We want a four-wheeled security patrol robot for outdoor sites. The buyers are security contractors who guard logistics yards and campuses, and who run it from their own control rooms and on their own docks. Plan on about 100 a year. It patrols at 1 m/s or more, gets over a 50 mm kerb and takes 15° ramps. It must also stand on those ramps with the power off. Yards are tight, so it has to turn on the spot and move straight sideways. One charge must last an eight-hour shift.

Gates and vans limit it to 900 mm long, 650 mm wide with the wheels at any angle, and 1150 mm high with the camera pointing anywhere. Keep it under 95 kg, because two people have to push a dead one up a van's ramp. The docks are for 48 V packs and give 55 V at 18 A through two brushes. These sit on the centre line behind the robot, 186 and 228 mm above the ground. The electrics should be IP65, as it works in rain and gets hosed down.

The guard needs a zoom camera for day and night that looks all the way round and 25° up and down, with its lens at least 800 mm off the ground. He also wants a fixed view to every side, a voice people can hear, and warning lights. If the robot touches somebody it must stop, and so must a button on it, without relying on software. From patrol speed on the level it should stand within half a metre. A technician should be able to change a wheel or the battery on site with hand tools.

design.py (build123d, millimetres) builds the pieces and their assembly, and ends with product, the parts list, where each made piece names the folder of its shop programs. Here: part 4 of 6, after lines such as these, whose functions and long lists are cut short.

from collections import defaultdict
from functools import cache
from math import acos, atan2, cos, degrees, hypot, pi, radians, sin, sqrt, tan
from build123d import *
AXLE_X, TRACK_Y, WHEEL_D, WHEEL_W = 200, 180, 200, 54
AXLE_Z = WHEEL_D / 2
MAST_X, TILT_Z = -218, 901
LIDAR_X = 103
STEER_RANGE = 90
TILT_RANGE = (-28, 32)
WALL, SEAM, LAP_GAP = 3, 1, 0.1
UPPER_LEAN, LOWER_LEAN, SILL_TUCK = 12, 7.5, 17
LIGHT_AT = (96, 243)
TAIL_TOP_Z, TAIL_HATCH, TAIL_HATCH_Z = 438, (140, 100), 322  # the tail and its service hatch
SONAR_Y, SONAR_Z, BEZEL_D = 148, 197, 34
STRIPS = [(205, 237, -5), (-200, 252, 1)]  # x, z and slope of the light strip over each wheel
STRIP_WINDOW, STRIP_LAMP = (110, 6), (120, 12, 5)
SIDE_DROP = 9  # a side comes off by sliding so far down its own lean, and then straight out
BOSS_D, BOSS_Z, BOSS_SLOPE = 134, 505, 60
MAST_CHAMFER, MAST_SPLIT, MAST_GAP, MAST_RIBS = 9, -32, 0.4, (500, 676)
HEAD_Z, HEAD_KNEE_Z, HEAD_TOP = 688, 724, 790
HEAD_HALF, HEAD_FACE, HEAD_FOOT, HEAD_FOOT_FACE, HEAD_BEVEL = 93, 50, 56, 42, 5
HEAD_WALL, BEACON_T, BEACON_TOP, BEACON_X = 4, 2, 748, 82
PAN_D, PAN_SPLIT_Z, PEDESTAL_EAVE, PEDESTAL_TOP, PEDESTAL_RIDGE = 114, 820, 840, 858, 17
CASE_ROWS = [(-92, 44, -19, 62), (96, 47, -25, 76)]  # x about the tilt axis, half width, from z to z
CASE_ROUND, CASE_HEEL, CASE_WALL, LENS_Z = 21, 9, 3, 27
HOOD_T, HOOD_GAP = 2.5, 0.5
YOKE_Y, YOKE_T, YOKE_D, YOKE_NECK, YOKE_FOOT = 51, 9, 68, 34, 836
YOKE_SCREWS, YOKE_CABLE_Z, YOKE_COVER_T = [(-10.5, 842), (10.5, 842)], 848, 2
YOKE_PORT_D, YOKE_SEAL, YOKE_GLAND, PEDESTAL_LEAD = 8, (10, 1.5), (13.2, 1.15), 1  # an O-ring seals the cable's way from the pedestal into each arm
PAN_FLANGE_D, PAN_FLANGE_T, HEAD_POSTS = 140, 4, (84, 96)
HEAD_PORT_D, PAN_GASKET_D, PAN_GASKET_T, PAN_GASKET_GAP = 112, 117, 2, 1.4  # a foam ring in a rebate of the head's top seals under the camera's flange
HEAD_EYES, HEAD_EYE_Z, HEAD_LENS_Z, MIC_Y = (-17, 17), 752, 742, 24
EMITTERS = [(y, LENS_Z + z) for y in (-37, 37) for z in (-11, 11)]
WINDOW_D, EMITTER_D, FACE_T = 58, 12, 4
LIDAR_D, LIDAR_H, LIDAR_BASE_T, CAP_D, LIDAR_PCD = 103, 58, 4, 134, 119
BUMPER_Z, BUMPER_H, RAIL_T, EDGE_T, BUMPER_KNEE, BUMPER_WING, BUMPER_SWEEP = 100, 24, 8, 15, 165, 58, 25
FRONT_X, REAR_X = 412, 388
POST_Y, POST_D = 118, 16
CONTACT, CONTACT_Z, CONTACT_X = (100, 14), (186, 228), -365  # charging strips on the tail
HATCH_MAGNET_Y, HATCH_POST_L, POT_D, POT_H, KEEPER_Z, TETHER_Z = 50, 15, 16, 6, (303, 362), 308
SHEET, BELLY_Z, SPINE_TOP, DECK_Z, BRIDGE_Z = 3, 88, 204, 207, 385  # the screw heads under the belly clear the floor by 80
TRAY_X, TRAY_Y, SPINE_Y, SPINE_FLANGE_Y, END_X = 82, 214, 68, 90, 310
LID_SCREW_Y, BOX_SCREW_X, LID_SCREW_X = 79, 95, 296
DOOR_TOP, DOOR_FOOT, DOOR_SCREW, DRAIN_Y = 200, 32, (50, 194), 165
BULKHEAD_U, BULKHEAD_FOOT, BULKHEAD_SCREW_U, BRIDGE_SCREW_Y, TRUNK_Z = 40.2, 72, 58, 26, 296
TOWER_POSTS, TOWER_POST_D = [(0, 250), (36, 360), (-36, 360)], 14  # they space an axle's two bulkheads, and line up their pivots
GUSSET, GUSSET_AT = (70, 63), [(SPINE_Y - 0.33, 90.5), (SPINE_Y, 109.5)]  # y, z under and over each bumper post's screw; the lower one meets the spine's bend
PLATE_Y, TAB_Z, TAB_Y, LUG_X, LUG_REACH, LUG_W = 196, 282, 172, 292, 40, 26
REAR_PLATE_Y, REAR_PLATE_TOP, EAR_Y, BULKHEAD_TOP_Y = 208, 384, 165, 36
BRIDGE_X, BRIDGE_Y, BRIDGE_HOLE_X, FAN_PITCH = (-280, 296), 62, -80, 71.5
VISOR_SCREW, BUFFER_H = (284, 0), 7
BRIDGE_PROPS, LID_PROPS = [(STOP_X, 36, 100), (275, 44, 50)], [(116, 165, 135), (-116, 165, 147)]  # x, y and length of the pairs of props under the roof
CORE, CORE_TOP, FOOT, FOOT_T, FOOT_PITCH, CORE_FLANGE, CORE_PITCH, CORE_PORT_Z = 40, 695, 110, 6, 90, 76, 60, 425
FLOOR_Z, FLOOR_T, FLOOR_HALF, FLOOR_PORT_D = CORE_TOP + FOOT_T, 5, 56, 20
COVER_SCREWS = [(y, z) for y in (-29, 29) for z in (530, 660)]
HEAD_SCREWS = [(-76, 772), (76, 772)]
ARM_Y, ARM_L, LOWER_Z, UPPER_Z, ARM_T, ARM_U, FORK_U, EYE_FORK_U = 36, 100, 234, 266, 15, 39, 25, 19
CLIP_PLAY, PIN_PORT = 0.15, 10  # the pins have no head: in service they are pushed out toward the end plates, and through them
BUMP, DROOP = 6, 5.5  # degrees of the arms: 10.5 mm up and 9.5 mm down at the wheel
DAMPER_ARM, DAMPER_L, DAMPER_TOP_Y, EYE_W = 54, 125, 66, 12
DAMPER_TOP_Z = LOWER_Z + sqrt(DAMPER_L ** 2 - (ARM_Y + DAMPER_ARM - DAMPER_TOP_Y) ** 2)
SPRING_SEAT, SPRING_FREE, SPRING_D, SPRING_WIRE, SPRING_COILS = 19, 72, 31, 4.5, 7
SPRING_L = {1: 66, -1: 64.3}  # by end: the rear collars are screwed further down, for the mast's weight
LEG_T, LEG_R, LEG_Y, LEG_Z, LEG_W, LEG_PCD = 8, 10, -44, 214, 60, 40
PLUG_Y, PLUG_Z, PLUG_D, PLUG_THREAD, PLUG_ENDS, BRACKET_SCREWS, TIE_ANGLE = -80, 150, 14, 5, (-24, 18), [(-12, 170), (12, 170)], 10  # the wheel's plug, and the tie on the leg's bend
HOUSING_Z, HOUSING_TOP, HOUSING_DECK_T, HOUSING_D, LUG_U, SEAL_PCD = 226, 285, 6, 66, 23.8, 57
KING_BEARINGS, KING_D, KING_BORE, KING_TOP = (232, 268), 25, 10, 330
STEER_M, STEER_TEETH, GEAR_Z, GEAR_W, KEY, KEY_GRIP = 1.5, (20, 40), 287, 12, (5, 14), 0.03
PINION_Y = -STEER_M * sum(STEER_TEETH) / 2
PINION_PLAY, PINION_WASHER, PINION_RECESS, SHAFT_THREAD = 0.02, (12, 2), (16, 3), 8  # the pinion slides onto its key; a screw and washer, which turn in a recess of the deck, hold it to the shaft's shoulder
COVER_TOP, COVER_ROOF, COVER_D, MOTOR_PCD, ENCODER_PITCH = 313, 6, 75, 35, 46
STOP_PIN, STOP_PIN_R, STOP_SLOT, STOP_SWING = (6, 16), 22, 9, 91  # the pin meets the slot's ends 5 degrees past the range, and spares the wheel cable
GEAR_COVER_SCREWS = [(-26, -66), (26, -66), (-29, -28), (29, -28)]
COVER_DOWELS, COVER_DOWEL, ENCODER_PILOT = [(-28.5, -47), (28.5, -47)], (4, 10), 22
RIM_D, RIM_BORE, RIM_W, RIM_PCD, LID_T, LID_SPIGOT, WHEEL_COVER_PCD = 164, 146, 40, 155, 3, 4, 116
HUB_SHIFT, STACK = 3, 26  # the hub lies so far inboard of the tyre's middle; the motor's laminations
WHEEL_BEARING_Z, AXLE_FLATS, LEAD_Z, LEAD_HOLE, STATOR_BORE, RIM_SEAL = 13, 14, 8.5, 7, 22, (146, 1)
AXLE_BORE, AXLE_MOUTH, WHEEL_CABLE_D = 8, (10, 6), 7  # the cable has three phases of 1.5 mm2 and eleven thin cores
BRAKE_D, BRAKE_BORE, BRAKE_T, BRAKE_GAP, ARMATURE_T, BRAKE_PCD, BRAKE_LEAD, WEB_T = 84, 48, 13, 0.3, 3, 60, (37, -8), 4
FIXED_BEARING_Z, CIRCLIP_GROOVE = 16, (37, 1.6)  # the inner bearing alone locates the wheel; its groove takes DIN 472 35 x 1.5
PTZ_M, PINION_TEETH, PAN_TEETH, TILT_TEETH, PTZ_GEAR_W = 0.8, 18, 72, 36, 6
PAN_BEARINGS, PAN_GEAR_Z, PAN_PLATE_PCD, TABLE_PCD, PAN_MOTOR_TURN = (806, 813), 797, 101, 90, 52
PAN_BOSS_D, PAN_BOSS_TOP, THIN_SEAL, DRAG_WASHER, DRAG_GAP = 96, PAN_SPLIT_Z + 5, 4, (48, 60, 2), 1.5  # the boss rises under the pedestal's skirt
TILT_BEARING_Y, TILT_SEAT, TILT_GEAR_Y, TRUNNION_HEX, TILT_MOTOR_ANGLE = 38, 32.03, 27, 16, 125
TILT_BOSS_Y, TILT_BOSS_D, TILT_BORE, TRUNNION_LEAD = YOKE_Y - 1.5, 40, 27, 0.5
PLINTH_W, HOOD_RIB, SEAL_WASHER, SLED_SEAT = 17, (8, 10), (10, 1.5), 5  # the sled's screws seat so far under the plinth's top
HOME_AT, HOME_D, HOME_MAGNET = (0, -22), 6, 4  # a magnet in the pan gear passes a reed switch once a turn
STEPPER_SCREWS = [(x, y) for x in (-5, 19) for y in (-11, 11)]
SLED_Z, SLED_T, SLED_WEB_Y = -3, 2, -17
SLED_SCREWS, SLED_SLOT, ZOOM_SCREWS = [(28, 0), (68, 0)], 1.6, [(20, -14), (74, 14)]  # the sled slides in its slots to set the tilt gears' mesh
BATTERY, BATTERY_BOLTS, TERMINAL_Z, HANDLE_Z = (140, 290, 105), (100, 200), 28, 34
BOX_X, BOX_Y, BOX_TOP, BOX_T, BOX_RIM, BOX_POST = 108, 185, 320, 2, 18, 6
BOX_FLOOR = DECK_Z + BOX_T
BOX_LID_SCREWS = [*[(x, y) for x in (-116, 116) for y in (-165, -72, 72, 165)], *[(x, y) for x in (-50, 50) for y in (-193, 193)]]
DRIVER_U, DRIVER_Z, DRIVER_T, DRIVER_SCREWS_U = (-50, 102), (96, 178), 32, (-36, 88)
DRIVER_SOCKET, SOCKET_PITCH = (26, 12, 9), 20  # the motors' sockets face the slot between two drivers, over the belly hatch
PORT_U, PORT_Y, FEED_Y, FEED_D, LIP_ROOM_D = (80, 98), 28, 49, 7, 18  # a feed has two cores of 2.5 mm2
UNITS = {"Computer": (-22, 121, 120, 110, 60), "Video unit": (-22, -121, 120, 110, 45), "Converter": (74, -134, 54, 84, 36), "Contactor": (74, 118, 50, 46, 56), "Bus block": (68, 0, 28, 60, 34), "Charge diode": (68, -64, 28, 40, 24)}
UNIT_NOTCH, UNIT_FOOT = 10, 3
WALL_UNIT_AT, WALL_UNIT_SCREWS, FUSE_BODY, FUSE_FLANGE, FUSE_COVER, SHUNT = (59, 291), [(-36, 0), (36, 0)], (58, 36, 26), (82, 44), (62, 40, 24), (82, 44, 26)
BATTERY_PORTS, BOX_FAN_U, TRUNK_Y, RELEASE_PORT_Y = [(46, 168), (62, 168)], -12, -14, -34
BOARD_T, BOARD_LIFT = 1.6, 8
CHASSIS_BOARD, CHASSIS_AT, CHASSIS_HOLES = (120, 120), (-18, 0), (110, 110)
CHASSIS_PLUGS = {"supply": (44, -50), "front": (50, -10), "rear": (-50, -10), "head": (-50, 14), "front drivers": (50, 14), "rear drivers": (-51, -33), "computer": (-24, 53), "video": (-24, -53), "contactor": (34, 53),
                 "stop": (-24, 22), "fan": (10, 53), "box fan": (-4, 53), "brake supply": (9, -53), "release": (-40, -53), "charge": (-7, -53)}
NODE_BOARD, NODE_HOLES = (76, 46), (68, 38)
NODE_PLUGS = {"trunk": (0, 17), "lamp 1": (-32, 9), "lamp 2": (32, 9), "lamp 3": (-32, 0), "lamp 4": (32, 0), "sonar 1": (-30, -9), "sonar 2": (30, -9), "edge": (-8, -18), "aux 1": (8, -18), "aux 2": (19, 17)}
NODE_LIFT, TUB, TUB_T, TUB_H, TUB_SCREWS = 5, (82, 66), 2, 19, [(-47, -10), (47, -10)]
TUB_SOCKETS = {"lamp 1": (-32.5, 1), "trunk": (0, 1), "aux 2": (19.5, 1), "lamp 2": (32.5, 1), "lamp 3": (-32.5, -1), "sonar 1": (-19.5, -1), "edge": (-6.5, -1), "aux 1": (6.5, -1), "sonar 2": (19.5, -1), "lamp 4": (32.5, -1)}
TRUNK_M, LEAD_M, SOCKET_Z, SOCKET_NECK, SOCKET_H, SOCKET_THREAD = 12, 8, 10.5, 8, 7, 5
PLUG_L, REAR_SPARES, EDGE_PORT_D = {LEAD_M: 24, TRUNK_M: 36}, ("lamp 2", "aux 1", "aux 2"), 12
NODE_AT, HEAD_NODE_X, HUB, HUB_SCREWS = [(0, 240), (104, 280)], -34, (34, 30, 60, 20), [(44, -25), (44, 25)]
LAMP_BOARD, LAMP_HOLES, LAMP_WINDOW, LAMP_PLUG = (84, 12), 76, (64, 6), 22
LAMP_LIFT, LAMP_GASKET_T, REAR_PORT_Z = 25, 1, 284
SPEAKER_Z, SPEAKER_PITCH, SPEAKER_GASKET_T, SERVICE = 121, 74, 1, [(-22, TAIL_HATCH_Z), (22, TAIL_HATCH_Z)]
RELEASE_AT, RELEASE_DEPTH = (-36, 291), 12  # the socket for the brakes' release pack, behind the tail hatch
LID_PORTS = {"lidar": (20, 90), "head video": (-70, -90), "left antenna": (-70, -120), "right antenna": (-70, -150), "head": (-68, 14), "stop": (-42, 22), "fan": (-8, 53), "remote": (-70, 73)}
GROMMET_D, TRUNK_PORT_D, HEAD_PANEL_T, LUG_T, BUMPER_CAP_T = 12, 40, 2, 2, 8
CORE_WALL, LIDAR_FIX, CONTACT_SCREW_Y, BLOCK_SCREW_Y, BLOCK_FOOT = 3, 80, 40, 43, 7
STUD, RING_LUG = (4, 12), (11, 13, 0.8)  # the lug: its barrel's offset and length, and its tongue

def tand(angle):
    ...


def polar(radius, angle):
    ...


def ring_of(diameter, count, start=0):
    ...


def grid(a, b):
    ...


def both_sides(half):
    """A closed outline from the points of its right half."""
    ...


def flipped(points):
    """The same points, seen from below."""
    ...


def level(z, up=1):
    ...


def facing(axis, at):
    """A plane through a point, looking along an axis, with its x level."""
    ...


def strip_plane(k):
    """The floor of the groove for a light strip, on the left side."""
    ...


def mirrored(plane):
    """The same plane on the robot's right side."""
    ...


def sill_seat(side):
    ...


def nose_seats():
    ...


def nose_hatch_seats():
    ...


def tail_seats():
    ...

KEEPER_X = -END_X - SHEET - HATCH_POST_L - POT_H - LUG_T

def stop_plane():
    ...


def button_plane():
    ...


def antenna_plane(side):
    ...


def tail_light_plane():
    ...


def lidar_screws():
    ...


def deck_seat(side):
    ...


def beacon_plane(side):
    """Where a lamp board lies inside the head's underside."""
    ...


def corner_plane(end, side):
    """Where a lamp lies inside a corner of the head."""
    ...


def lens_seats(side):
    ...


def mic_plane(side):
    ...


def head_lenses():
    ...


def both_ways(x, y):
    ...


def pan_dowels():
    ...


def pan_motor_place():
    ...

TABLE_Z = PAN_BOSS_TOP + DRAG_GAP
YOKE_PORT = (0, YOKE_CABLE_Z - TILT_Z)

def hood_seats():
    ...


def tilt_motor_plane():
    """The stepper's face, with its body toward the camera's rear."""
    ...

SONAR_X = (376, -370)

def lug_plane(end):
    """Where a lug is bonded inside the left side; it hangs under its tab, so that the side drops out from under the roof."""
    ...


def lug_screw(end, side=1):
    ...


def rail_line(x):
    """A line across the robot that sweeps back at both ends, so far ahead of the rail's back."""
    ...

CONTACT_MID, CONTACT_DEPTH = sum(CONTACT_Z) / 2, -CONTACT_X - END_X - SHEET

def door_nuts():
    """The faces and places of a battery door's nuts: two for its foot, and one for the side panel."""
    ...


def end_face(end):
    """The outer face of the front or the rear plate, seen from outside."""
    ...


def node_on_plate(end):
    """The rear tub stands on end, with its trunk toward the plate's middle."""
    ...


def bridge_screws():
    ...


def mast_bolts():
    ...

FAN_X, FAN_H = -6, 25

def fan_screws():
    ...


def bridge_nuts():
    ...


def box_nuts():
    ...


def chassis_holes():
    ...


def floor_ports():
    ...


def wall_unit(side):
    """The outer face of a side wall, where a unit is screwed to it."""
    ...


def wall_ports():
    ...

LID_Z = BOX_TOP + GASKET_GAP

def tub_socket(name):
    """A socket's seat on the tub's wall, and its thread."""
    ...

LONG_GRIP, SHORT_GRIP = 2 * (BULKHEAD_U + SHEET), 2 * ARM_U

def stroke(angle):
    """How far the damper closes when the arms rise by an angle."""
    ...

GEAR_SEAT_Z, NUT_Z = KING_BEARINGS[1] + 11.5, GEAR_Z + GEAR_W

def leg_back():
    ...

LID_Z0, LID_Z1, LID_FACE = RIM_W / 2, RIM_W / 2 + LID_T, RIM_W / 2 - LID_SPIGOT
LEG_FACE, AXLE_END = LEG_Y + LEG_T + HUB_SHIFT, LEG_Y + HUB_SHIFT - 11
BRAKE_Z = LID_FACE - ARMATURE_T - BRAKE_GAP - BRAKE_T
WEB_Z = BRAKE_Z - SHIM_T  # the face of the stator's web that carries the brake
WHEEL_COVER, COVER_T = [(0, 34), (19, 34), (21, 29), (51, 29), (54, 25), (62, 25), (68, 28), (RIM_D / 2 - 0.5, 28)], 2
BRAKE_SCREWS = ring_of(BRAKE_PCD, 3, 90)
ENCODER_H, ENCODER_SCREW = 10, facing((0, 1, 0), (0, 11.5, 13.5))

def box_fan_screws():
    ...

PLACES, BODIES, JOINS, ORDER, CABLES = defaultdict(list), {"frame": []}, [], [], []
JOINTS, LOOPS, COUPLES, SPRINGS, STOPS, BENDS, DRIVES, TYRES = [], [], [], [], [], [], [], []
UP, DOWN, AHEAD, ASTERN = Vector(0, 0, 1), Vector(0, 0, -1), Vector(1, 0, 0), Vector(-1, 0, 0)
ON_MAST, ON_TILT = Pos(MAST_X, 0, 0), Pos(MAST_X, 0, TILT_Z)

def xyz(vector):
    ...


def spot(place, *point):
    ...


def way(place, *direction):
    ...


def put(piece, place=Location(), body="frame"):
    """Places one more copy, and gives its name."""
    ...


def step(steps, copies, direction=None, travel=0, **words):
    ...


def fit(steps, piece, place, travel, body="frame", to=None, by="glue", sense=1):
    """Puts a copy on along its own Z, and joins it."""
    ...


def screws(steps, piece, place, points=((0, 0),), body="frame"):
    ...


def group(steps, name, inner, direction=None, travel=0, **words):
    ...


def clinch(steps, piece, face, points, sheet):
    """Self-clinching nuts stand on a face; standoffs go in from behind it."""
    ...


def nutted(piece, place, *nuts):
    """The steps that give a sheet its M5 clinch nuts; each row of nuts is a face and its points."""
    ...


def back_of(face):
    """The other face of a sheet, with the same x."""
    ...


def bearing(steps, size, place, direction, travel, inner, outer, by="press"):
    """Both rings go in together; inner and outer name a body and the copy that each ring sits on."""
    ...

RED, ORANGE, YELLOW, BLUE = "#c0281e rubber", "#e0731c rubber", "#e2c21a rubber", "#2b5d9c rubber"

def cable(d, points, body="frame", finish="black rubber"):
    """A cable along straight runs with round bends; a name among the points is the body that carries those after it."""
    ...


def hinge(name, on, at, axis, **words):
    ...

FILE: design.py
def lay_out_tower(k, at):
    """An axle's two bulkheads are bolted together on their posts, and only then to the spine."""
    steps, halves = [], [at, at * Rot(0, 0, 180)]
    for j, place in enumerate(halves):
        inner = nutted("Bulkhead", place, (back_of(level(BRIDGE_Z)), both_ways(BULKHEAD_SCREW_U, BRIDGE_SCREW_Y)))[1]
        group(steps, f"bulkhead {2 * k + j + 1}", inner, way(place, 1, 0, 0), 10 * j)
        if j == 0:
            step(steps, [put("Tower post", at * Plane.YZ.location * Pos(*point)) for point in TOWER_POSTS], way(at, -1, 0, 0), 10)
        screws(steps, "Button screw M6x12", place * Plane.YZ.offset(BULKHEAD_U + SHEET).location, TOWER_POSTS)
    group(ORDER, f"tower {k + 1}", steps, UP, 200)
    for place in halves:
        screws(ORDER, "Button screw M5x12", place * Pos(0, 0, DECK_Z + SHEET), both_ways(BULKHEAD_SCREW_U, LID_SCREW_Y))


def lay_out_battery():
    """It goes in last of the works, from the right, and plugs itself in; it comes out so with one side panel and one door off."""
    step(ORDER, put("Battery", Pos(0, 0, BELLY_Z + SHEET)), (0, -1, 0), TRAY_Y + BATTERY[1] / 2 + 10)
    screws(ORDER, "Button screw M6x12", level(BELLY_Z, -1), grid(*BATTERY_BOLTS))
    for name, turn in (("left", Rot(0, 0, 0)), ("right", Rot(0, 0, 180))):
        group(ORDER, f"{name} door", nutted("Battery door", turn, *door_nuts())[1], way(turn, 0, 1, 0), DOOR_FOOT + 10)
    screws(ORDER, "Button screw M5x10", level(BELLY_Z, -1), grid(2 * DOOR_SCREW[0], 2 * DOOR_SCREW[1]))


def lay_out_wheel(name, at, steps):
    """A hub motor with its brake, built on the bench, and bolted to its leg. Each lid slides onto the axle by hand, with its bearing in it.
    Before the outer lid goes on, a depth gauge from the rim's face to the brake's magnet proves the gap."""
    leg, wheel, inner, lid_steps, back_steps, rim_steps = f"{name} steer", f"{name} wheel", [], [], [], []
    out, flip = way(at, 0, 0, 1), at * Rot(180, 0, 0)
    axle = step(inner, put("Axle", at, leg))
    stator = fit(inner, "Wheel stator", at, 70, leg, axle, "press", -1)
    fit(inner, "Brake shim", at, 30, leg)
    fit(inner, "Brake magnet", at, 30, leg)
    screws(inner, "Cap screw M3x10", at * level(WEB_Z - WEB_T, -1).location, flipped(BRAKE_SCREWS), leg)
    fit(inner, "Encoder head", at * Rot(0, 0, 45), 20, leg, stator, sense=-1)
    fit(inner, "Axle grommet", flip * Pos(0, 0, -AXLE_END), 10, leg, axle, "press")
    back = step(back_steps, put("Inner lid", flip, wheel))
    bearing(back_steps, "6003", flip * Pos(0, 0, FIXED_BEARING_Z), out, 18, (leg, None), (wheel, back))
    fit(back_steps, "Hub circlip", at * Pos(0, 0, 0.05 - FIXED_BEARING_Z), 8, wheel, back, "snap")
    fit(back_steps, "Encoder disc", flip, 8, wheel, back, sense=-1)
    fit(back_steps, "Axle seal", flip * Pos(0, 0, LID_Z1 + 8) * Rot(180, 0, 0), 10, wheel, back, "press", -1)
    fit(back_steps, "Rim seal", flip * Pos(0, 0, LID_Z0 - 0.41), 8, wheel, sense=-1)
    group(inner, f"{name} inner lid", back_steps, -out, 50)
    fit(inner, "Axle spacer", at, 40, leg, sense=-1)
    rim = step(rim_steps, put("Rim", at, wheel))
    magnets = fit(rim_steps, "Magnet ring", at, 40, wheel, rim)
    group(inner, f"{name} rotor", rim_steps, out, 50)
    screws(inner, "Button screw M4x10", flip * Pos(0, 0, LID_Z1), ring_of(RIM_PCD, 6), wheel)
    lid = step(lid_steps, put("Outer lid", at, wheel))
    bearing(lid_steps, "6003", at * Pos(0, 0, WHEEL_BEARING_Z), -out, 15, (leg, None), (wheel, lid))  # it floats on the axle
    fit(lid_steps, "Brake armature", at, 8, wheel, sense=-1)
    screws(lid_steps, "Countersunk screw M3x8", at * level(LID_FACE - ARMATURE_T, -1).location, flipped(BRAKE_SCREWS), wheel)
    fit(lid_steps, "Rim seal", at * Pos(0, 0, LID_Z0 - 0.41), 8, wheel, sense=-1)
    group(inner, f"{name} outer lid", lid_steps, out, 20)
    screws(inner, "Button screw M4x10", at * Pos(0, 0, LID_Z1), ring_of(RIM_PCD, 6), wheel)
    tyre = fit(inner, "Tyre", at * Pos(0, 0, HUB_SHIFT), 60, wheel, rim)
    fit(inner, "Wheel cover", at, 15, wheel)
    screws(inner, "Button screw M3x8", at * Pos(0, 0, LID_Z1 + COVER_T), ring_of(WHEEL_COVER_PCD, 4, 45), wheel)
    group(steps, wheel, inner, out, 130)
    fit(steps, "Axle nut", flip * Pos(0, 0, -LEG_Y - HUB_SHIFT), 15, leg)
    hinge(wheel, leg, spot(at, 0, 0, HUB_SHIFT), (0, 1, 0))
    TYRES.append([wheel, tyre])
    DRIVES.append({"joint": wheel, "by": [stator, magnets], "rated": 12, "peak": 26, "speed": 760, "brake": True})  # four brakes of 8 N m hold the robot on 23 degrees
    # The cable's cores: three phases, the bundle for Hall sensors and encoder, and the brake's pair
    core = lambda d, *points, **words: cable(d, [spot(at, *point) for point in points], leg, **words)
    for y in (-2.3, 0, 2.3):
        core(2.2, (0, y, -20), (0, y, -LEAD_Z), (BRAKE_D / 2 + 1, y, -LEAD_Z), finish=ORANGE)
    core(2.4, (-2.3, 0, -20), (-2.3, 0, 2.3 - LEAD_Z), (22, 0, 2.3 - LEAD_Z), (29, 13.4, -LEAD_Z))
    core(1.2, (2.3, 0, -20), (2.3, 0, -2.3 - LEAD_Z), (24, 0, -2.3 - LEAD_Z), (*BRAKE_LEAD, -2.3 - LEAD_Z), (*BRAKE_LEAD, BRAKE_Z), finish=RED)


def lay_out_steering(name, at):
    head, leg, motor, steps, gear_steps, cover_steps = f"{name} knuckle", f"{name} steer", f"{name} pinion", [], [], []
    housing = step(steps, put("Steering housing", at, head))
    seats = [bearing(steps, "6005", at * Pos(0, 0, KING_BEARINGS[1]), DOWN, 60, (leg, None), (head, housing))]
    step(steps, [put("Outer spacer", at, head), put("Inner spacer", at, leg)], DOWN, 50)
    seats.append(bearing(steps, "6005", at * Pos(0, 0, KING_BEARINGS[0]), DOWN, 25, (leg, None), (head, housing)))
    ring = fit(steps, "Seal ring", at, 12, head, sense=-1)
    screws(steps, "Countersunk screw M3x8", at * level(HOUSING_Z - 3, -1).location, ring_of(SEAL_PCD, 4, 45), head)
    fit(steps, "Kingpin seal", at * Pos(0, 0, HOUSING_Z - 2.5), 12, head, ring, "press", -1)
    kingpin = fit(steps, "Kingpin", at, 120, leg, sense=-1)
    JOINS.extend([[seat, kingpin, "press"] for seat in seats])
    JOINS.append([step(steps, put("Key", at, leg), path=[xyz(way(at, 5.5, 0, 0)), [0, 0, 60]]), kingpin, "press"])
    wheel = step(gear_steps, put("Steering gear", at * Pos(0, 0, GEAR_Z), leg))
    fit(gear_steps, "Stop pin", at * Pos(0, STOP_PIN_R, COVER_TOP - COVER_ROOF - 1.5 - STOP_PIN[1]), 15, leg, wheel, "press")
    group(steps, f"{name} gear", gear_steps, UP, 60)
    fit(steps, "Locknut", at * Pos(0, 0, NUT_Z), 40, leg)
    for point in COVER_DOWELS:
        fit(steps, "Cover dowel", at * Pos(*point, HOUSING_TOP - COVER_DOWEL[1] / 2), 12, head, housing, "press")
    step(cover_steps, put("Gear cover", at, head))
    face, turn = at * Pos(0, PINION_Y, COVER_TOP), Rot(0, 0, 180 / STEER_TEETH[0])
    case, shaft = step(cover_steps, [put("Gearmotor case", face, head), put("Gearmotor shaft", face * turn, motor)], UP, 35)
    screws(cover_steps, "Countersunk screw M4x12", face * level(-COVER_ROOF, -1).location, ring_of(MOTOR_PCD, 4, 45), head)
    pinion = fit(cover_steps, "Steering pinion", at * Pos(0, PINION_Y, NUT_Z) * turn * Rot(180, 0, 0), 30, motor)
    under = at * Pos(0, PINION_Y, GEAR_Z) * Rot(180, 0, 0)
    fit(cover_steps, "Pinion washer", under, 8, motor)
    screws(cover_steps, "Button screw M3x8", under * Pos(0, 0, PINION_WASHER[1]), body=motor)
    group(steps, f"{name} gear cover", cover_steps, UP, 55)
    screws(steps, "Cap screw M4x35", at * Pos(0, 0, COVER_TOP), GEAR_COVER_SCREWS, head)
    step(steps, [put("Steering encoder", at * Pos(0, 0, COVER_TOP), head), put("Encoder hub", at * Pos(0, 0, COVER_TOP), leg)], UP, 22)
    screws(steps, "Set screw M3x4", at * Pos(0, 0, COVER_TOP) * ENCODER_SCREW.location, body=leg)
    screws(steps, "Button screw M3x8", at * Pos(0, 0, COVER_TOP + 2), both_sides([(ENCODER_PITCH / 2, 0)]), head)
    shank = fit(steps, "Leg", at, 20, leg, sense=-1)
    screws(steps, "Countersunk screw M6x16", at * level(LEG_Z - LEG_T, -1).location, ring_of(LEG_PCD, 4, 45), leg)
    hinge(leg, head, spot(at, 0, 0, KING_BEARINGS[0]), UP, range=[-STEER_RANGE, STEER_RANGE])
    lay_out_wheel(name, at * Pos(0, -HUB_SHIFT, AXLE_Z) * Rot(-90, 0, 0), steps)
    step(steps, put("Plug bracket", at, leg), way(at, 0, -1, 0), 20)
    screws(steps, "Button screw M4x8", at * leg_back().offset(LUG_T).location, BRACKET_SCREWS, leg)
    fit(steps, "Wheel plug", at * Pos(0, PLUG_Y, PLUG_Z), 30, leg)
    fit(steps, "Socket nut", at * Pos(0, PLUG_Y, PLUG_Z) * Rot(180, 0, 0), 26, leg)
    tie = step(steps, put("Cable tie", at * Pos(0, LEG_Y + LEG_R + LEG_T, LEG_Z - LEG_R - LEG_T) * Rot(TIE_ANGLE, 0, 0), leg), in_place="tied")
    JOINS.append([tie, shank, "tie"])
    hinge(motor, head, face.position, UP)
    COUPLES.append({"follows": motor, "drive": leg, "ratio": -STEER_TEETH[1] / STEER_TEETH[0], "between": [pinion, wheel]})
    DRIVES.append({"joint": leg, "by": [case, shaft], "rated": 12, "peak": 25, "speed": 180, "brake": False})  # 0.32 N m through 25:1 and 2:1
    return steps


def lay_out_corner(name, end, side):
    at = Pos(end * AXLE_X, 0, 0) * Rot(0, 0, 90 - 90 * side)
    out, axis, inward = way(at, 0, 1, 0), way(at, 1, 0, 0), AHEAD * -end
    lower, upper, head, damper, plunger = (f"{name} {part}" for part in ("lower arm", "upper arm", "knuckle", "damper", "damper rod"))
    across = lambda y, z, u, sense=1: facing(inward * sense, spot(at, 0, y, z) + inward * u)

    def pin(piece, grip, y, z, body, keeper="Pin clip"):
        copy = fit(ORDER, piece, across(y, z, grip / 2), grip + 8, body)
        clips = [put(keeper, across(y, z, sense * (grip / 2 + CLIP_PLAY + 0.05), sense).location * Rot(0, 0, 90), body) for sense in (1, -1)]
        JOINS.extend([clip, copy, "snap"] for clip in step(ORDER, clips, UP, 12 if keeper == "Pin clip" else 18))

    def spacers(piece, y, z, body, direction, travel):
        step(ORDER, [put(piece, across(y, z, sense * (EYE_W / 2 + 0.1), sense), body) for sense in (1, -1)], direction, travel)

    hinge(lower, "frame", spot(at, 0, ARM_Y, LOWER_Z), axis, range=[-DROOP, BUMP])
    hinge(upper, "frame", spot(at, 0, ARM_Y, UPPER_Z), axis, range=[-DROOP, BUMP])
    hinge(head, lower, spot(at, 0, ARM_Y + ARM_L, LOWER_Z), axis)
    for body, z in ((lower, LOWER_Z), (upper, UPPER_Z)):
        steps = []
        arm = step(steps, put("Suspension arm", at * Pos(0, ARM_Y, z), body))
        for sense in (1, -1):
            fit(steps, "Bush", across(ARM_Y, z, sense * ARM_U, sense), 12, body, arm, "press")
            fit(steps, "Bush", across(ARM_Y + ARM_L, z, sense * FORK_U, -sense), 12, body, arm, "press")
        group(ORDER, body, steps, out, 200)
        pin("Long pin", LONG_GRIP, ARM_Y, z, "frame")
    foot, top, steps = spot(at, 0, ARM_Y + DAMPER_ARM, LOWER_Z), spot(at, 0, DAMPER_TOP_Y, DAMPER_TOP_Z), []
    strut = Plane(foot, axis, top - foot).location
    *ends, rubber = step(steps, [put("Damper rod", strut, plunger), put("Damper body", strut, damper), put("Bump rubber", strut, plunger)])
    BENDS.append([rubber, ends[1]])
    spring = fit(steps, "Spring" if end > 0 else "Rear spring", strut * Pos(0, 0, SPRING_SEAT), 120, plunger)
    fit(steps, "Locknut", strut * Pos(0, 0, SPRING_SEAT + SPRING_L[end]), 55, damper)
    group(ORDER, damper, steps, way(strut, 0, 0, 1), 170)
    spacers("Short spacer", ARM_Y + DAMPER_ARM, LOWER_Z, lower, DOWN, 15)
    pin("Short pin", SHORT_GRIP, ARM_Y + DAMPER_ARM, LOWER_Z, lower)
    spacers("Long spacer", DAMPER_TOP_Y, DAMPER_TOP_Z, "frame", UP, 40)
    pin("Damper pin", LONG_GRIP, DAMPER_TOP_Y, DAMPER_TOP_Z, "frame", "Damper clip")
    hinge(damper, "frame", top, axis)
    JOINTS.append({"name": plunger, "type": "slide", "on": damper, "moves": plunger, "at": xyz(foot), "axis": xyz(way(strut, 0, 0, 1)), "range": [round(stroke(-DROOP), 2), round(stroke(BUMP), 2)]})
    LOOPS.extend([{"between": [upper, head], "at": xyz(spot(at, 0, ARM_Y + ARM_L, UPPER_Z)), "axis": xyz(axis)}, {"between": [plunger, lower], "at": xyz(foot), "axis": xyz(axis)}])
    SPRINGS.append({"copy": spring, "from": [plunger, xyz(spot(strut, 0, 0, SPRING_SEAT))], "to": [damper, xyz(spot(strut, 0, 0, SPRING_SEAT + SPRING_L[end]))]})
    STOPS.extend({"joint": arm, "at": angle, "between": ends} for arm in (lower, upper) for angle in (-DROOP, BUMP))
    group(ORDER, name, lay_out_steering(name, at * Pos(0, TRACK_Y, 0)), out, 150)
    for z in (LOWER_Z, UPPER_Z):
        pin("Short pin", SHORT_GRIP, ARM_Y + ARM_L, z, head)

    # The wheel's lead ends in a plug on the leg; from there the cable twists in the kingpin, and both cables bow over to their driver's sockets
    p = lambda u, y, z: (end * (AXLE_X + u), side * y, z)
    motor_y, plug_y, slot_z = TRACK_Y + PINION_Y, TRACK_Y + PLUG_Y, LEG_Z - 4.5

    def to_socket(u, row):
        z = (sum(DRIVER_Z) + row * SOCKET_PITCH) / 2
        return [p(u, PORT_Y, 264), p(u, PORT_Y, z), p((sum(DRIVER_U) + DRIVER_SOCKET[0]) / 2, PORT_Y, z)]

    cable(WHEEL_CABLE_D, [p(0, TRACK_Y - HUB_SHIFT - 20, AXLE_Z), p(0, plug_y, AXLE_Z), p(0, plug_y, PLUG_Z + PLUG_ENDS[0])], f"{name} steer")
    climb = [p(0, plug_y, PLUG_Z + PLUG_ENDS[1]), p(0, plug_y, 178), p(0, plug_y + slot_z - 178, slot_z), p(0, TRACK_Y, slot_z), p(0, TRACK_Y, 245)]
    cable(WHEEL_CABLE_D, [*climb, head, p(0, TRACK_Y, 356), p(50, TRACK_Y - 4, 362), "frame", p(PORT_U[1], 115, 345), *to_socket(PORT_U[1], -1)], f"{name} steer")
    cable(6, [p(28.5, motor_y, 385), p(74, motor_y, 385), "frame", *to_socket(PORT_U[0], 1)], head)
    cable(3, [p(-11, TRACK_Y + 11, COVER_TOP + ENCODER_H), p(-11, TRACK_Y + 11, 342), p(-22, TRACK_Y - 5, 362), p(-10, motor_y + 26.7, 375)], head)


def lay_out_props(steps, props, z):
    for x, y, length in props:
        for piece, lift in ((f"Spacer M4x{length}", 0), ("Roof buffer", length)):
            step(steps, [put(piece, Pos(*point, z + lift)) for point in both_ways(x, y)], UP, 12)


def lay_out_box():
    steps, rim_steps = [], []
    box = step(steps, put("Electronics box"))
    clinch(steps, "Clinch nut M4", level(DECK_Z, -1), [(x, -y) for x, y in box_nuts()], box)
    clinch(steps, "Clinch nut M4", wall_unit(1).location * level(-BOX_T, -1).location, WALL_UNIT_SCREWS, box)
    clinch(steps, "Standoff M3x10", level(DECK_Z), chassis_holes(), box)
    for point in grid(2 * BOX_X - BOX_POST, 2 * BOX_Y - BOX_POST):  # TIG, closed all round
        fit(steps, "Box corner", Pos(*point), 120, to=box, by="weld")
    rim = step(rim_steps, put("Box rim"))
    clinch(rim_steps, "Standoff M4x4", level(BOX_TOP - BOX_T), BOX_LID_SCREWS, rim)
    group(steps, "box rim", rim_steps, UP, 10)
    JOINS.append([rim, box, "weld"])
    for port in [*[Pos(*point, BOX_FLOOR) for point in floor_ports()], *wall_ports()]:
        fit(steps, "Grommet", port, 8, to=box, by="press")
    copies = {}
    for name, (x, y, *_) in UNITS.items():
        copies[name] = fit(steps, name, Pos(x, y, BOX_FLOOR), 120)
    screws(steps, "Button screw M4x8", level(BOX_FLOOR + UNIT_FOOT), box_nuts())
    fit(steps, "Fuse holder", wall_unit(1), 30)  # with the left side panel off, its cover unclips
    screws(steps, "Button screw M4x8", wall_unit(1).offset(UNIT_FOOT), WALL_UNIT_SCREWS)
    step(steps, put("Shunt regulator", wall_unit(-1).offset(-BOX_T)), path=[[0, 10, 0], [0, 0, 60]])
    screws(steps, "Button screw M4x8", wall_unit(-1), WALL_UNIT_SCREWS)
    fit(steps, "Fan", Pos(*on_unit("Computer", BOX_FAN_U)), 60)  # it blows through the fins, and sweeps the box's air along its walls
    screws(steps, "Cap screw M4x30", Pos(*on_unit("Computer")) * Pos(0, 0, FAN_H), box_fan_screws())
    x, y, _, _, height = UNITS["Video unit"]
    fit(steps, "Network switch", Pos(x + 14, y + 12, BOX_FLOOR + height), 80, to=copies["Video unit"])  # on hook-and-loop tape
    fit(steps, "Chassis board", Pos(*CHASSIS_AT, BOX_FLOOR + BOARD_LIFT), 120)
    screws(steps, "Button screw M3x6", level(BOX_FLOOR + BOARD_LIFT + BOARD_T), chassis_holes())
    group(ORDER, "electronics", steps, UP, 220)
    JOINS.extend([box, f"Spine lid-{k}", "glue"] for k in (1, 2))  # a bead of sealant round the feeds' ports
    screws(ORDER, "Button screw M5x12", level(BOX_FLOOR), grid(2 * BOX_SCREW_X, 2 * LID_SCREW_Y))
    step(ORDER, put("Box gasket"), UP, 100)
    lid = step(ORDER, put("Box lid"), UP, 100)
    screws(ORDER, "Button screw M4x6", level(LID_Z + BOX_T), [(x, y) for x, y in BOX_LID_SCREWS if (x, abs(y)) not in [prop[:2] for prop in LID_PROPS]])
    lay_out_props(ORDER, LID_PROPS, LID_Z + BOX_T)
    for port in LID_PORTS.values():
        fit(ORDER, "Grommet", Pos(*port, LID_Z + BOX_T), 8, to=lid, by="press")

def lay_out_board(steps, piece, place, points, travel, lift=BOARD_LIFT):
    step(steps, [put(f"Spacer M3x{lift}", place * Pos(*point)) for point in points], way(place, 0, 0, 1), 8)
    fit(steps, piece, place * Pos(0, 0, lift), travel)
    screws(steps, "Button screw M3x6", place * Pos(0, 0, lift + BOARD_T), points)


def node_place(end):
    return end_face(end).location * node_on_plate(end)


def nose_lamp(side):
    return end_face(1).location * Pos(side * LIGHT_AT[0], LIGHT_AT[1]) * Rot(0, 0, 180 * (side < 0))


HEAD_NODE = ON_MAST * Pos(HEAD_NODE_X, 0, FLOOR_Z + FLOOR_T) * Rot(0, 0, 90)


def lay_out_node(end):
    """Board and sockets are potted in polyurethane, up to the brim; the leads are screwed on as each panel is offered up."""
    steps, place = [], node_place(end)
    kinds = {"trunk": "Trunk", "edge": "Edge"}  # the safety edge's M8 has three poles, and mates with none of the other leads, which have four
    seats = {name: (place * tub_socket(name)[0].location, kinds.get(name, "Lead")) for name in TUB_SOCKETS}
    tub = step(steps, put("Node tub", place))
    fit(steps, "Node board", place * Pos(0, 0, NODE_LIFT), 20, to=tub)
    for name, (seat, kind) in seats.items():
        fit(steps, f"{kind} socket", seat, 12, to=tub)
        cable(1.5, [spot(seat, 0, 0, -SOCKET_NECK), spot(place, *NODE_PLUGS[name], NODE_LIFT + BOARD_T)])
    group(ORDER, f"node {end:+}", steps, AHEAD * end, 20)
    screws(ORDER, "Button screw M3x6", place * Pos(0, 0, SHEET), TUB_SCREWS)
    for name, (seat, kind) in seats.items():
        fit(ORDER, "Socket cap" if end < 0 and name in REAR_SPARES else f"{kind} plug", seat * Pos(0, 0, SOCKET_H), 8)


def lay_out_ends():
    for end in (1, -1):
        lay_out_node(end)
    front, rear = end_face(1).location, end_face(-1).location
    for side in (1, -1):
        lay_out_board(ORDER, "Nose lamp", nose_lamp(side), both_sides([(LAMP_HOLES / 2, 0)]), 20, LAMP_LIFT)
    fit(ORDER, "Speaker gasket", front * Pos(0, SPEAKER_Z), 20)
    fit(ORDER, "Speaker", front * Pos(0, SPEAKER_Z, SPEAKER_GASKET_T - 0.2), 20)
    screws(ORDER, "Button screw M3x8", front * Pos(0, SPEAKER_Z, SPEAKER_GASKET_T + 2.8), both_sides([(SPEAKER_PITCH / 2, 0)]))
    for piece, point in zip(("Main switch", "Charge socket"), SERVICE):
        fit(ORDER, piece, rear * Pos(*point), 30)
        fit(ORDER, "Panel nut", rear * Pos(*point, -SHEET) * Rot(180, 0, 0), 25)
    fit(ORDER, "Release socket", rear * Pos(*RELEASE_AT), 20)
    fit(ORDER, "Socket nut", rear * Pos(*RELEASE_AT, -SHEET) * Rot(180, 0, 0), 15)
    holder = rear * Pos(0, CONTACT_MID)
    fit(ORDER, "Contact block", holder, 20)
    screws(ORDER, "Cap screw M3x10", holder * Pos(0, 0, BLOCK_FOOT), both_sides([(BLOCK_SCREW_Y, 0)]))
    for z in CONTACT_Z:
        steps, back = [], rear * Pos(0, z, CONTACT_DEPTH) * Rot(180, 0, 0)
        strip = step(steps, put("Contact strip", rear * Pos(0, z, CONTACT_DEPTH)))
        fit(steps, "Clinch stud", back * Pos(0, 0, -SHEET), 15, to=strip, by="press", sense=-1)
        fit(steps, "Ring lug", back, 12)
        fit(steps, "Stud nut", back * Pos(0, 0, RING_LUG[2]), 16)
        group(ORDER, f"contact at {z}", steps, ASTERN, 20)
        screws(ORDER, "Flat tapping screw 3.5x16", rear * Pos(0, z, CONTACT_DEPTH + SHEET), both_sides([(CONTACT_SCREW_Y, 0)]))


def lay_out_bridge():
    steps, mast, top = [], [], BRIDGE_Z + SHEET
    bridge = step(steps, put("Bridge"))
    for m, points in bridge_nuts().items():
        clinch(steps, f"Clinch nut M{m}", level(BRIDGE_Z, -1), points, bridge)
    fit(steps, "Trunk grommet", Pos(BRIDGE_HOLE_X, 0, top), 8, to=bridge, by="press")
    foot = step(mast, put("Mast foot", ON_MAST * Pos(0, 0, top)))
    core = step(mast, put("Mast core", ON_MAST), UP, 20)
    JOINS.extend([[core, foot, "weld"], [fit(mast, "Mast flange", ON_MAST * Pos(0, 0, CORE_TOP), 20), core, "weld"]])  # TIG fillets
    fit(mast, "Large grommet", facing((1, 0, 0), (MAST_X + CORE / 2, 0, CORE_PORT_Z)), 8, to=core, by="press")
    group(steps, "mast core", mast, UP, 30)
    screws(steps, "Cap screw M8x20", level(top + FOOT_T), mast_bolts())
    step(steps, [put("Lock nut M8", Pos(x, y, BRIDGE_Z) * Rot(180, 0, 0)) for x, y in mast_bolts()], DOWN, 15)
    step(steps, [put("Lidar post", Pos(x, y, top)) for x, y in lidar_screws()], UP, 30)
    screws(steps, "Button screw M4x10", level(BRIDGE_Z, -1), lidar_screws())
    lay_out_props(steps, BRIDGE_PROPS, top)
    fit(steps, "Fan", Pos(FAN_X, 0, top), 30)
    screws(steps, "Cap screw M4x30", level(top + FAN_H), fan_screws())
    group(ORDER, "bridge", steps, UP, 80)
    step(ORDER, [put("Button screw M5x10", Pos(x, y, top)) for x, y in bridge_screws()], path=[[0, 0, 20], [-15, 0, 5], [0, 0, 30]])


def stand_offs(seats, reach):
    """A hex spacer behind each screw seat of a panel."""
    for seat in seats:
        length = round(seat.origin.dot(seat.z_dir) - WALL - reach)
        fit(ORDER, f"Spacer M5x{length}", seat.offset(reach - seat.origin.dot(seat.z_dir)), 12)


def seat_screws(seats):
    step(ORDER, [put("Button screw M5x10", seat) for seat in seats], seats[0].z_dir, 13)


def lay_out_sonars(steps, end, panel):
    for y in (SONAR_Y, -SONAR_Y):
        face = facing((end, 0, 0), (SONAR_X[end < 0], y, SONAR_Z))
        fit(steps, "Sonar", face, 35, to=fit(steps, "Sensor bezel", face, 30, to=panel))


def strip_planes(side):
    return [strip_plane(k) if side > 0 else mirrored(strip_plane(k)) for k in range(len(STRIPS))]


def strip_lamp(plane):
    """A potted lamp behind a light strip, with its lead toward the nearer end of the robot."""
    return plane.offset(-WALL - LAMP_GASKET_T - STRIP_LAMP[2]).location * Rot(0, 0, 180 * (plane.x_dir.X * plane.origin.X < 0))


def lay_out_tail_hatch():
    steps, rear = [], end_face(-1).location
    hatch = step(steps, put("Tail hatch"))
    for y in (HATCH_MAGNET_Y, -HATCH_MAGNET_Y):
        fit(ORDER, f"Spacer M5x{HATCH_POST_L}", rear * Pos(-y, TAIL_HATCH_Z), 40)
        magnet = fit(ORDER, "Pot magnet", rear * Pos(-y, TAIL_HATCH_Z, HATCH_POST_L), 20)
        keeper = step(steps, put("Hatch keeper", Pos(0, y, 0)), AHEAD, 20)
        JOINS.extend([[keeper, hatch, "glue"], [keeper, magnet, "magnet"]])
    group(ORDER, "tail hatch", steps, ASTERN, 30)
    post_x, y, loop_z = -END_X - SHEET - 4, HATCH_MAGNET_Y, 250
    cable(1.5, [(KEEPER_X + 1, y, TETHER_Z), (post_x - 11, y, TETHER_Z), (post_x - 11, y, loop_z), (post_x, y, loop_z), (post_x, y, TAIL_HATCH_Z - 4)], finish="black plastic")


def lay_out_sides():
    """They go in under roof and deck, and come off with these in place."""
    for side, name in ((1, "Left"), (-1, "Right")):
        steps, out, sill = [], Vector(0, side, 0), sill_seat(side)
        stand_offs([sill], TRAY_Y)
        panel = step(steps, put(f"{name} side"))
        JOINS.append([step(steps, put(f"{name} wing"), -out, 70), panel, "glue"])
        for plane in strip_planes(side):
            fit(steps, "Light strip", plane, 10, to=panel)
            gasket = fit(steps, "Lamp gasket", plane.offset(-WALL - LAMP_GASKET_T), 20, to=panel, sense=-1)
            fit(steps, "Strip lamp", strip_lamp(plane), 20, to=gasket, sense=-1)  # the gasket is self-adhesive on both faces, and peels off
        for end in (1, -1):
            JOINS.append([step(steps, put("Panel lug", lug_plane(end) if side > 0 else mirrored(lug_plane(end))), -out, 40), panel, "glue"])
        group(ORDER, f"{name.lower()} side", steps, path=[xyz((0, side * (SIDE_DROP * tand(UPPER_LEAN) + 0.3), -SIDE_DROP)), [0, side * 110, 0]])
        seat_screws([sill])
        for end in (1, -1):  # from below, in the wheel arches
            place = level(TAB_Z - SHEET - LUG_T, -1).location * Pos(*lug_screw(end, -side))
            step(ORDER, put("Button screw M5x10", place), path=[[0, 0, -25], [-end * 15, -side * 62, 0], [0, 0, -220]])


def lay_out_shell():
    stand_offs([*nose_seats(), *nose_hatch_seats(), *tail_seats()], END_X + SHEET)
    steps = []
    nose = step(steps, put("Nose"))
    visor = step(steps, put("Visor"), ASTERN, 80)
    JOINS.extend([[visor, nose, "glue"], [step(steps, put("Visor lug"), ASTERN, 20), visor, "glue"]])
    for piece in ("Left light line", "Right light line"):
        JOINS.append([step(steps, put(piece), AHEAD, 40), visor, "glue"])
    lay_out_sonars(steps, 1, nose)
    group(ORDER, "nose", steps, AHEAD, 90)
    seat_screws(nose_seats())
    screws(ORDER, "Button screw M5x10", level(BRIDGE_Z + SHEET + LUG_T), [VISOR_SCREW])
    step(ORDER, put("Nose hatch"), AHEAD, 30)
    seat_screws(nose_hatch_seats())
    steps = []
    lay_out_sonars(steps, -1, step(steps, put("Tail")))
    group(ORDER, "tail", steps, ASTERN, 80)
    seat_screws(tail_seats())
    lay_out_tail_hatch()
    for end, x, piece in ((1, FRONT_X, "Front post"), (-1, REAR_X, "Rear post")):
        steps, face = [], end_face(end).location
        place = Rot(0, 0, 90 - 90 * end) * Pos(x - EDGE_T - RAIL_T, 0, BUMPER_Z)
        rail = step(steps, put("Bumper rail", place))
        for point in both_sides([(POST_Y, BUMPER_Z)]):
            fit(steps, piece, face * Pos(*point), 20, to=rail, by="weld", sense=-1)
        back = place * facing((-1, 0, 0), (0, 0, 0)).location
        bush = fit(steps, "Rail bush", back, 8, to=rail, by="press")
        fit(steps, "Edge socket", back * Pos(0, 0, 1), 12, to=bush)  # the edge's wires end in it
        fit(steps, "Edge plug", back * Pos(0, 0, 1 + SOCKET_H), 8)  # its lead is drawn out through the shell, and screwed on before the bumper goes home
        edge = step(steps, put("Safety edge", place), AHEAD * end, 50)
        JOINS.append([edge, rail, "glue"])
        line = rail_line((EDGE_T + RAIL_T) / 2)
        for tip, knee in ((line[0], line[1]), (line[3], line[2])):
            fit(steps, "Bumper cap", place * facing(Vector(tip) - knee, tip).location, 10, to=edge)
        group(ORDER, f"{piece.split()[0].lower()} bumper", steps, AHEAD * end, 90)
        step(ORDER, [put("Button screw M8x16", face * level(-SHEET, -1).location * Pos(y, -BUMPER_Z)) for y in (POST_Y, -POST_Y)], ASTERN * end, GUSSET[0])
    steps = []
    deck = step(steps, put("Deck"))
    for side in (1, -1):
        stand_offs([deck_seat(side)], EAR_Y)
        fit(steps, "Antenna", antenna_plane(side), 10, to=deck)
    fit(steps, "Tail light", tail_light_plane(), 10, to=deck)
    fit(steps, "Mast collar", Location(), 20, to=deck)
    fit(steps, "Seam strip", Location(), 170, to=deck, sense=-1)
    group(ORDER, "deck", steps, UP, 400)
    for side in (1, -1):
        seat_screws([deck_seat(side)])
    steps = []
    step(steps, put("Roof"))
    for piece, seat in (("Stop button", stop_plane()), ("Power button", button_plane())):
        fit(steps, piece, seat, 50)
        fit(steps, "Panel nut", seat.location * Pos(0, 0, -WALL) * Rot(180, 0, 0), 45)
    group(ORDER, "roof", steps, UP, 130)
    steps, boss = [], Pos(LIDAR_X, 0, BOSS_Z)
    step(steps, put("Lidar base", boss))
    lidar = fit(steps, "Lidar", boss * Pos(0, 0, LIDAR_BASE_T), 10)
    screws(steps, "Countersunk screw M4x10", boss * Rot(180, 0, 0), ring_of(LIDAR_FIX, 3))
    group(ORDER, "lidar", steps, UP, 20)
    screws(ORDER, "Countersunk screw M4x12", boss * Pos(0, 0, LIDAR_BASE_T), ring_of(LIDAR_PCD, 4, 45))
    fit(ORDER, "Lidar cap", boss * Pos(0, 0, LIDAR_BASE_T + LIDAR_H), 10, to=lidar)  # on foam tape


def beacon_lamp(side):
    return ON_MAST * beacon_plane(side).offset(-BOARD_T).location * Rot(0, 0, 180 * (side < 0))


def lay_out_head():
    halves = step(ORDER, put("Mast cover", ON_MAST), path=[[0, 0, 15], [72, 0, 0], [20, 0, 40]]), step(ORDER, put("Mast back", ON_MAST), ASTERN, 40)
    JOINS.extend([half, "Mast core-1", "clamp"] for half in halves)  # the screws draw both halves onto the core
    screws(ORDER, "Tapping screw 3.5x16", ON_MAST * facing((-1, 0, 0), (MAST_SPLIT - 5, 0, 0)).location, COVER_SCREWS)
    steps, floor = [], ON_MAST * Pos(0, 0, FLOOR_Z)
    deck = step(ORDER, put("Head floor", floor), UP, 20)
    fit(ORDER, "Large grommet", floor * Pos(0, 0, FLOOR_T), 8, to=deck, by="press")
    screws(ORDER, "Countersunk screw M4x10", floor * Pos(0, 0, FLOOR_T), grid(CORE_PITCH, CORE_PITCH))
    fit(ORDER, "Camera hub", floor * Pos(0, 0, FLOOR_T), 20)
    screws(ORDER, "Cap screw M3x25", floor * Pos(0, 0, FLOOR_T + HUB[3]), HUB_SCREWS)
    lay_out_board(ORDER, "Node board", HEAD_NODE, grid(*NODE_HOLES), 20)
    step(ORDER, [put("Spacer M4x80", floor * Pos(*point, FLOOR_T)) for point in grid(*HEAD_POSTS)], UP, 10)
    # Cameras and lamps sit on foam tape, which seals them and peels off
    shell, lenses = step(steps, put("Head shell", ON_MAST)), [ON_MAST * lens.location for lens in head_lenses()]
    for point in grid(*HEAD_POSTS):
        fit(steps, "Compression limiter", ON_MAST * Pos(*point, HEAD_TOP - HEAD_WALL), 8, to=shell, sense=-1)
    for y in HEAD_EYES:
        fit(steps, "Front camera", ON_MAST * facing((1, 0, 0), (HEAD_HALF, y, HEAD_EYE_Z)).location, 160, to=shell, sense=-1)
    for side, lens in zip((1, -1), lenses):
        fit(steps, "Side camera", lens, 30, to=shell, sense=-1)
        fit(steps, "Microphone", ON_MAST * mic_plane(side).location, 12, to=shell)
        fit(steps, "Lamp board", beacon_lamp(side), 12, to=shell, sense=-1)
        fit(steps, "Corner lamp", ON_MAST * corner_plane(1, side).location, 12, to=shell, sense=-1)
    group(ORDER, "head shell", steps, AHEAD, 130)
    steps = []
    back = step(steps, put("Head back", ON_MAST))
    fit(steps, "Side camera", lenses[2], 30, to=back, sense=-1)
    for side in (1, -1):
        fit(steps, "Corner lamp", ON_MAST * corner_plane(-1, side).location, 12, to=back, sense=-1)
    group(ORDER, "head back", steps, ASTERN, 40)
    screws(ORDER, "Tapping screw 3.5x16", ON_MAST * facing((-1, 0, 0), (-HEAD_FACE - 5, 0, 0)).location, HEAD_SCREWS)
    for side, lens, piece in zip((1, -1), lenses, ("Red lens", "Blue lens")):
        step(ORDER, put(piece, ON_MAST * Rot(0, 0, 90 - 90 * side)), (0, side, 0), 50)
        for seat in lens_seats(side):
            screws(ORDER, "Tapping screw 2.2x6.5", ON_MAST * seat.location)
        fit(ORDER, "Head panel", lens, 10, to=shell)


def stepper(steps, place, turn, body, rotor, fix):
    """A worm-geared stepper, screwed to its plate, and its pinion."""
    motor = step(steps, [put("Stepper case", place, body), put("Stepper shaft", place * Rot(0, 0, turn), rotor)], way(place, 0, 0, -1), 22)
    screws(steps, fix[0], place * Pos(0, 0, fix[1]), STEPPER_SCREWS, body)
    hub = place * Rot(0, 0, turn) * Pos(0, 0, PAN_GEAR_Z - HEAD_TOP + SHEET)
    pinion = fit(steps, "Stepper pinion", hub, 15, rotor)
    screws(steps, "Set screw M3x4", hub * Plane.YZ.offset(6.5).location, [(0, -3)], rotor)
    hinge(rotor, body, place.position, way(place, 0, 0, 1))
    return motor, pinion


def side_of(side, y):
    return ON_TILT * facing((0, side, 0), (0, side * y, 0)).location


def lay_out_camera():
    """The gear goes onto its trunnion in the empty case, in plain view; the sled follows on heat-conducting paste, and is slid into mesh."""
    steps, sled_steps, arms = [], [], []
    case = step(steps, put("Camera case", ON_TILT, "tilt"))
    for side in (-1, 1):
        seat = bearing(steps, "6804", side_of(side, TILT_BEARING_Y), (0, side, 0), 15, ("pan", None), ("tilt", case), "glue")
        fit(steps, "Trunnion seal", side_of(side, TILT_BOSS_Y) * Rot(180, 0, 0), 8, "tilt", case, "press", -1)
        arms.append(fit(steps, "Yoke arm", side_of(side, YOKE_Y), 30, "pan", seat, "press"))
        fit(steps, "Yoke seal", side_of(side, YOKE_Y) * Pos(*YOKE_PORT, YOKE_GLAND[1] / 2), 8, "pan", sense=-1)
    wheel = step(steps, put("Tilt gear", side_of(-1, TILT_GEAR_Y + PTZ_GEAR_W) * Rot(180, 0, 0), "pan"), path=[[0, 12, 0], [120, 0, 0]])
    JOINS.append([wheel, arms[0], "glue"])  # the hexagon carries the torque; a weak retainer takes up its play
    step(sled_steps, put("Camera sled", ON_TILT, "tilt"))
    motor, pinion = stepper(sled_steps, ON_TILT * tilt_motor_plane().location, TILT_MOTOR_ANGLE + 5 * 360 / PINION_TEETH, "tilt", "tilt pinion", ("Button screw M3x6", SLED_T))
    fit(sled_steps, "Zoom block", ON_TILT, 20, "tilt")
    screws(sled_steps, "Button screw M3x6", ON_TILT * level(SLED_Z, -1).location, flipped(ZOOM_SCREWS), "tilt")
    x, z = polar(7, TILT_MOTOR_ANGLE)
    group(steps, "sled", sled_steps, path=[xyz((x, 0, z)), [190, 0, 0]])
    under = ON_TILT * level(SLED_Z - SLED_SEAT, -1).location
    step(steps, [put("Sealing washer", under * Pos(*point), "tilt") for point in flipped(SLED_SCREWS)], DOWN, 20)
    screws(steps, "Cap screw M3x12", under * Pos(0, 0, SEAL_WASHER[1]), flipped(SLED_SCREWS), "tilt")
    return steps, case, arms, motor, pinion, wheel


def lay_out_pan_tilt():
    hinge("pan", "frame", (MAST_X, 0, PAN_SPLIT_Z), UP)
    hinge("tilt", "pan", ON_TILT.position, (0, -1, 0), range=list(TILT_RANGE))
    camera, case, arms, motor, pinion, wheel = lay_out_camera()
    COUPLES.append({"follows": "tilt pinion", "drive": "tilt", "ratio": TILT_TEETH / PINION_TEETH, "between": [pinion, wheel]})
    DRIVES.append({"joint": "tilt", "by": motor, "rated": 1, "peak": 1.8, "speed": 40, "brake": True})
    steps, table, gear_steps, plate_steps = [], [], [], []
    base = step(steps, put("Pan base", ON_MAST))
    rings = [bearing(steps, "6805", ON_MAST * Pos(0, 0, z), UP, 20, ("pan", None), ("frame", base)) for z in PAN_BEARINGS]
    fit(steps, "Pan seal", ON_MAST * Pos(0, 0, PAN_BOSS_TOP) * Rot(180, 0, 0), 8, to=base, by="press", sense=-1)
    fit(steps, "Drag washer", ON_MAST * Pos(0, 0, PAN_BOSS_TOP), 8, to=base)
    for point in pan_dowels():
        fit(steps, "Pan dowel", ON_MAST * Pos(*point, HEAD_TOP - SHEET), 10, to=base, by="press", sense=-1)
    spindle = step(table, put("Pan spindle", ON_MAST, "pan"))
    fit(table, "Pedestal", ON_MAST, 10, "pan")
    screws(table, "Countersunk screw M3x10", ON_MAST * level(TABLE_Z, -1).location, ring_of(TABLE_PCD, 4, 45), "pan")
    group(steps, "pedestal", table, UP, 40)
    JOINS.extend([[ring, spindle, "press"] for ring in rings])
    pan_gear = step(gear_steps, put("Pan gear", ON_MAST * Pos(0, 0, PAN_GEAR_Z + PTZ_GEAR_W) * Rot(180, 0, 0), "pan"))
    fit(gear_steps, "Home magnet", ON_MAST * Pos(*HOME_AT, PAN_GEAR_Z), 10, "pan", pan_gear, sense=-1)
    group(steps, "pan gear", gear_steps, DOWN, 25)
    JOINS.append([pan_gear, spindle, "press"])
    fit(steps, "Locknut", ON_MAST * Pos(0, 0, PAN_GEAR_Z) * Rot(180, 0, 0), 15, "pan")
    cover = step(plate_steps, put("Pan plate", ON_MAST))
    pan_motor, pan_pinion = stepper(plate_steps, ON_MAST * pan_motor_place(), 180 / PINION_TEETH - PAN_MOTOR_TURN, "frame", "pan pinion", ("Countersunk screw M3x8", SHEET))
    fit(plate_steps, "Home switch", ON_MAST * Pos(*HOME_AT, HEAD_TOP - SHEET), 12, to=cover, sense=-1)
    group(steps, "pan motor", plate_steps, DOWN, 25)
    screws(steps, "Button screw M3x8", ON_MAST * level(HEAD_TOP - SHEET, -1).location, ring_of(PAN_PLATE_PCD, 4, 45))
    under = ON_MAST * Pos(0, 0, HEAD_TOP - SHEET)
    ring = step(steps, [put("Slip ring", under), put("Slip ring rotor", under, "pan")], DOWN, 45)
    JOINS.extend([[ring[0], cover, "glue"], [ring[1], spindle, "glue"]])  # soft silicone, which lets the rotor find its own axis
    COUPLES.append({"follows": "pan pinion", "drive": "pan", "ratio": -PAN_TEETH / PINION_TEETH, "between": [pan_pinion, pan_gear]})
    DRIVES.append({"joint": "pan", "by": pan_motor, "rated": 2, "peak": 3.6, "speed": 60, "brake": True})
    front = ON_TILT * Plane.YZ.offset(CASE_ROWS[1][0] - FACE_T).location
    face = fit(camera, "Camera face", front, 10, "tilt", case)  # heat-conducting silicone seals it and its emitters, and is cut to change the zoom block
    fit(camera, "Camera window", front * Pos(0, LENS_Z), 10, "tilt", face)
    for point in EMITTERS:
        fit(camera, "Emitter", front * Pos(*point), 10, "tilt", face)
    step(camera, put("Camera hood", ON_TILT, "tilt"), UP, 70)
    for seat in hood_seats():
        screws(camera, "Button screw M3x8", ON_TILT * seat.offset(HOOD_GAP + HOOD_T).location, body="tilt")
    group(steps, "camera", camera, UP, 40)
    for side, arm in zip((-1, 1), arms):
        screws(steps, "Countersunk screw M4x16", side_of(side, YOKE_Y + YOKE_T), [(x, z - TILT_Z) for x, z in YOKE_SCREWS], "pan")
        fit(steps, "Yoke cover", side_of(side, YOKE_Y + YOKE_T), 10, "pan", arm)  # on foam tape
    fit(ORDER, "Pan gasket", ON_MAST * Pos(0, 0, HEAD_TOP - PAN_GASKET_GAP), 10)
    group(ORDER, "pan-tilt unit", steps, UP, 45)
    for x, y in grid(*HEAD_POSTS):
        step(ORDER, put("Cap screw M4x16", ON_MAST * Pos(x, y, HEAD_TOP + PAN_FLANGE_T)), path=[[0, 0, 19], xyz((x, y, 0))])


def hop(d, start, end, z, *via, finish="black rubber"):
    """A cable that rises from one upright plug to a level, and drops onto another."""
    cable(d, [start, *[(x, y, z) for x, y, *_ in (start, *via, end)], end], finish=finish)


def lead(place, point, rise):
    """The two points of a lead that leaves a face squarely."""
    return [spot(place, *point), spot(place * Pos(*point), 0, 0, rise)]


def head_lead(plug, rise):
    return lead(HEAD_NODE, (*NODE_PLUGS[plug], BOARD_LIFT + BOARD_T), rise)


def tub_lead(end, name, rise):
    seat, m = tub_socket(name)
    return lead(node_place(end) * seat.location, (0, 0, SOCKET_H + PLUG_L[m]), rise)


def lamp_lead(place, rise):
    return lead(place, (LAMP_PLUG, 0, 0), -rise)[::-1]


def on_unit(name, u=0, v=0):
    x, y, _, _, height = UNITS[name]
    return (x + u, y + v, BOX_FLOOR + height)


def on_chassis(plug):
    return (CHASSIS_AT[0] + CHASSIS_PLUGS[plug][0], CHASSIS_AT[1] + CHASSIS_PLUGS[plug][1], BOX_FLOOR + BOARD_LIFT + BOARD_T)


def at_level(point, z):
    return (*tuple(point)[:2], z)
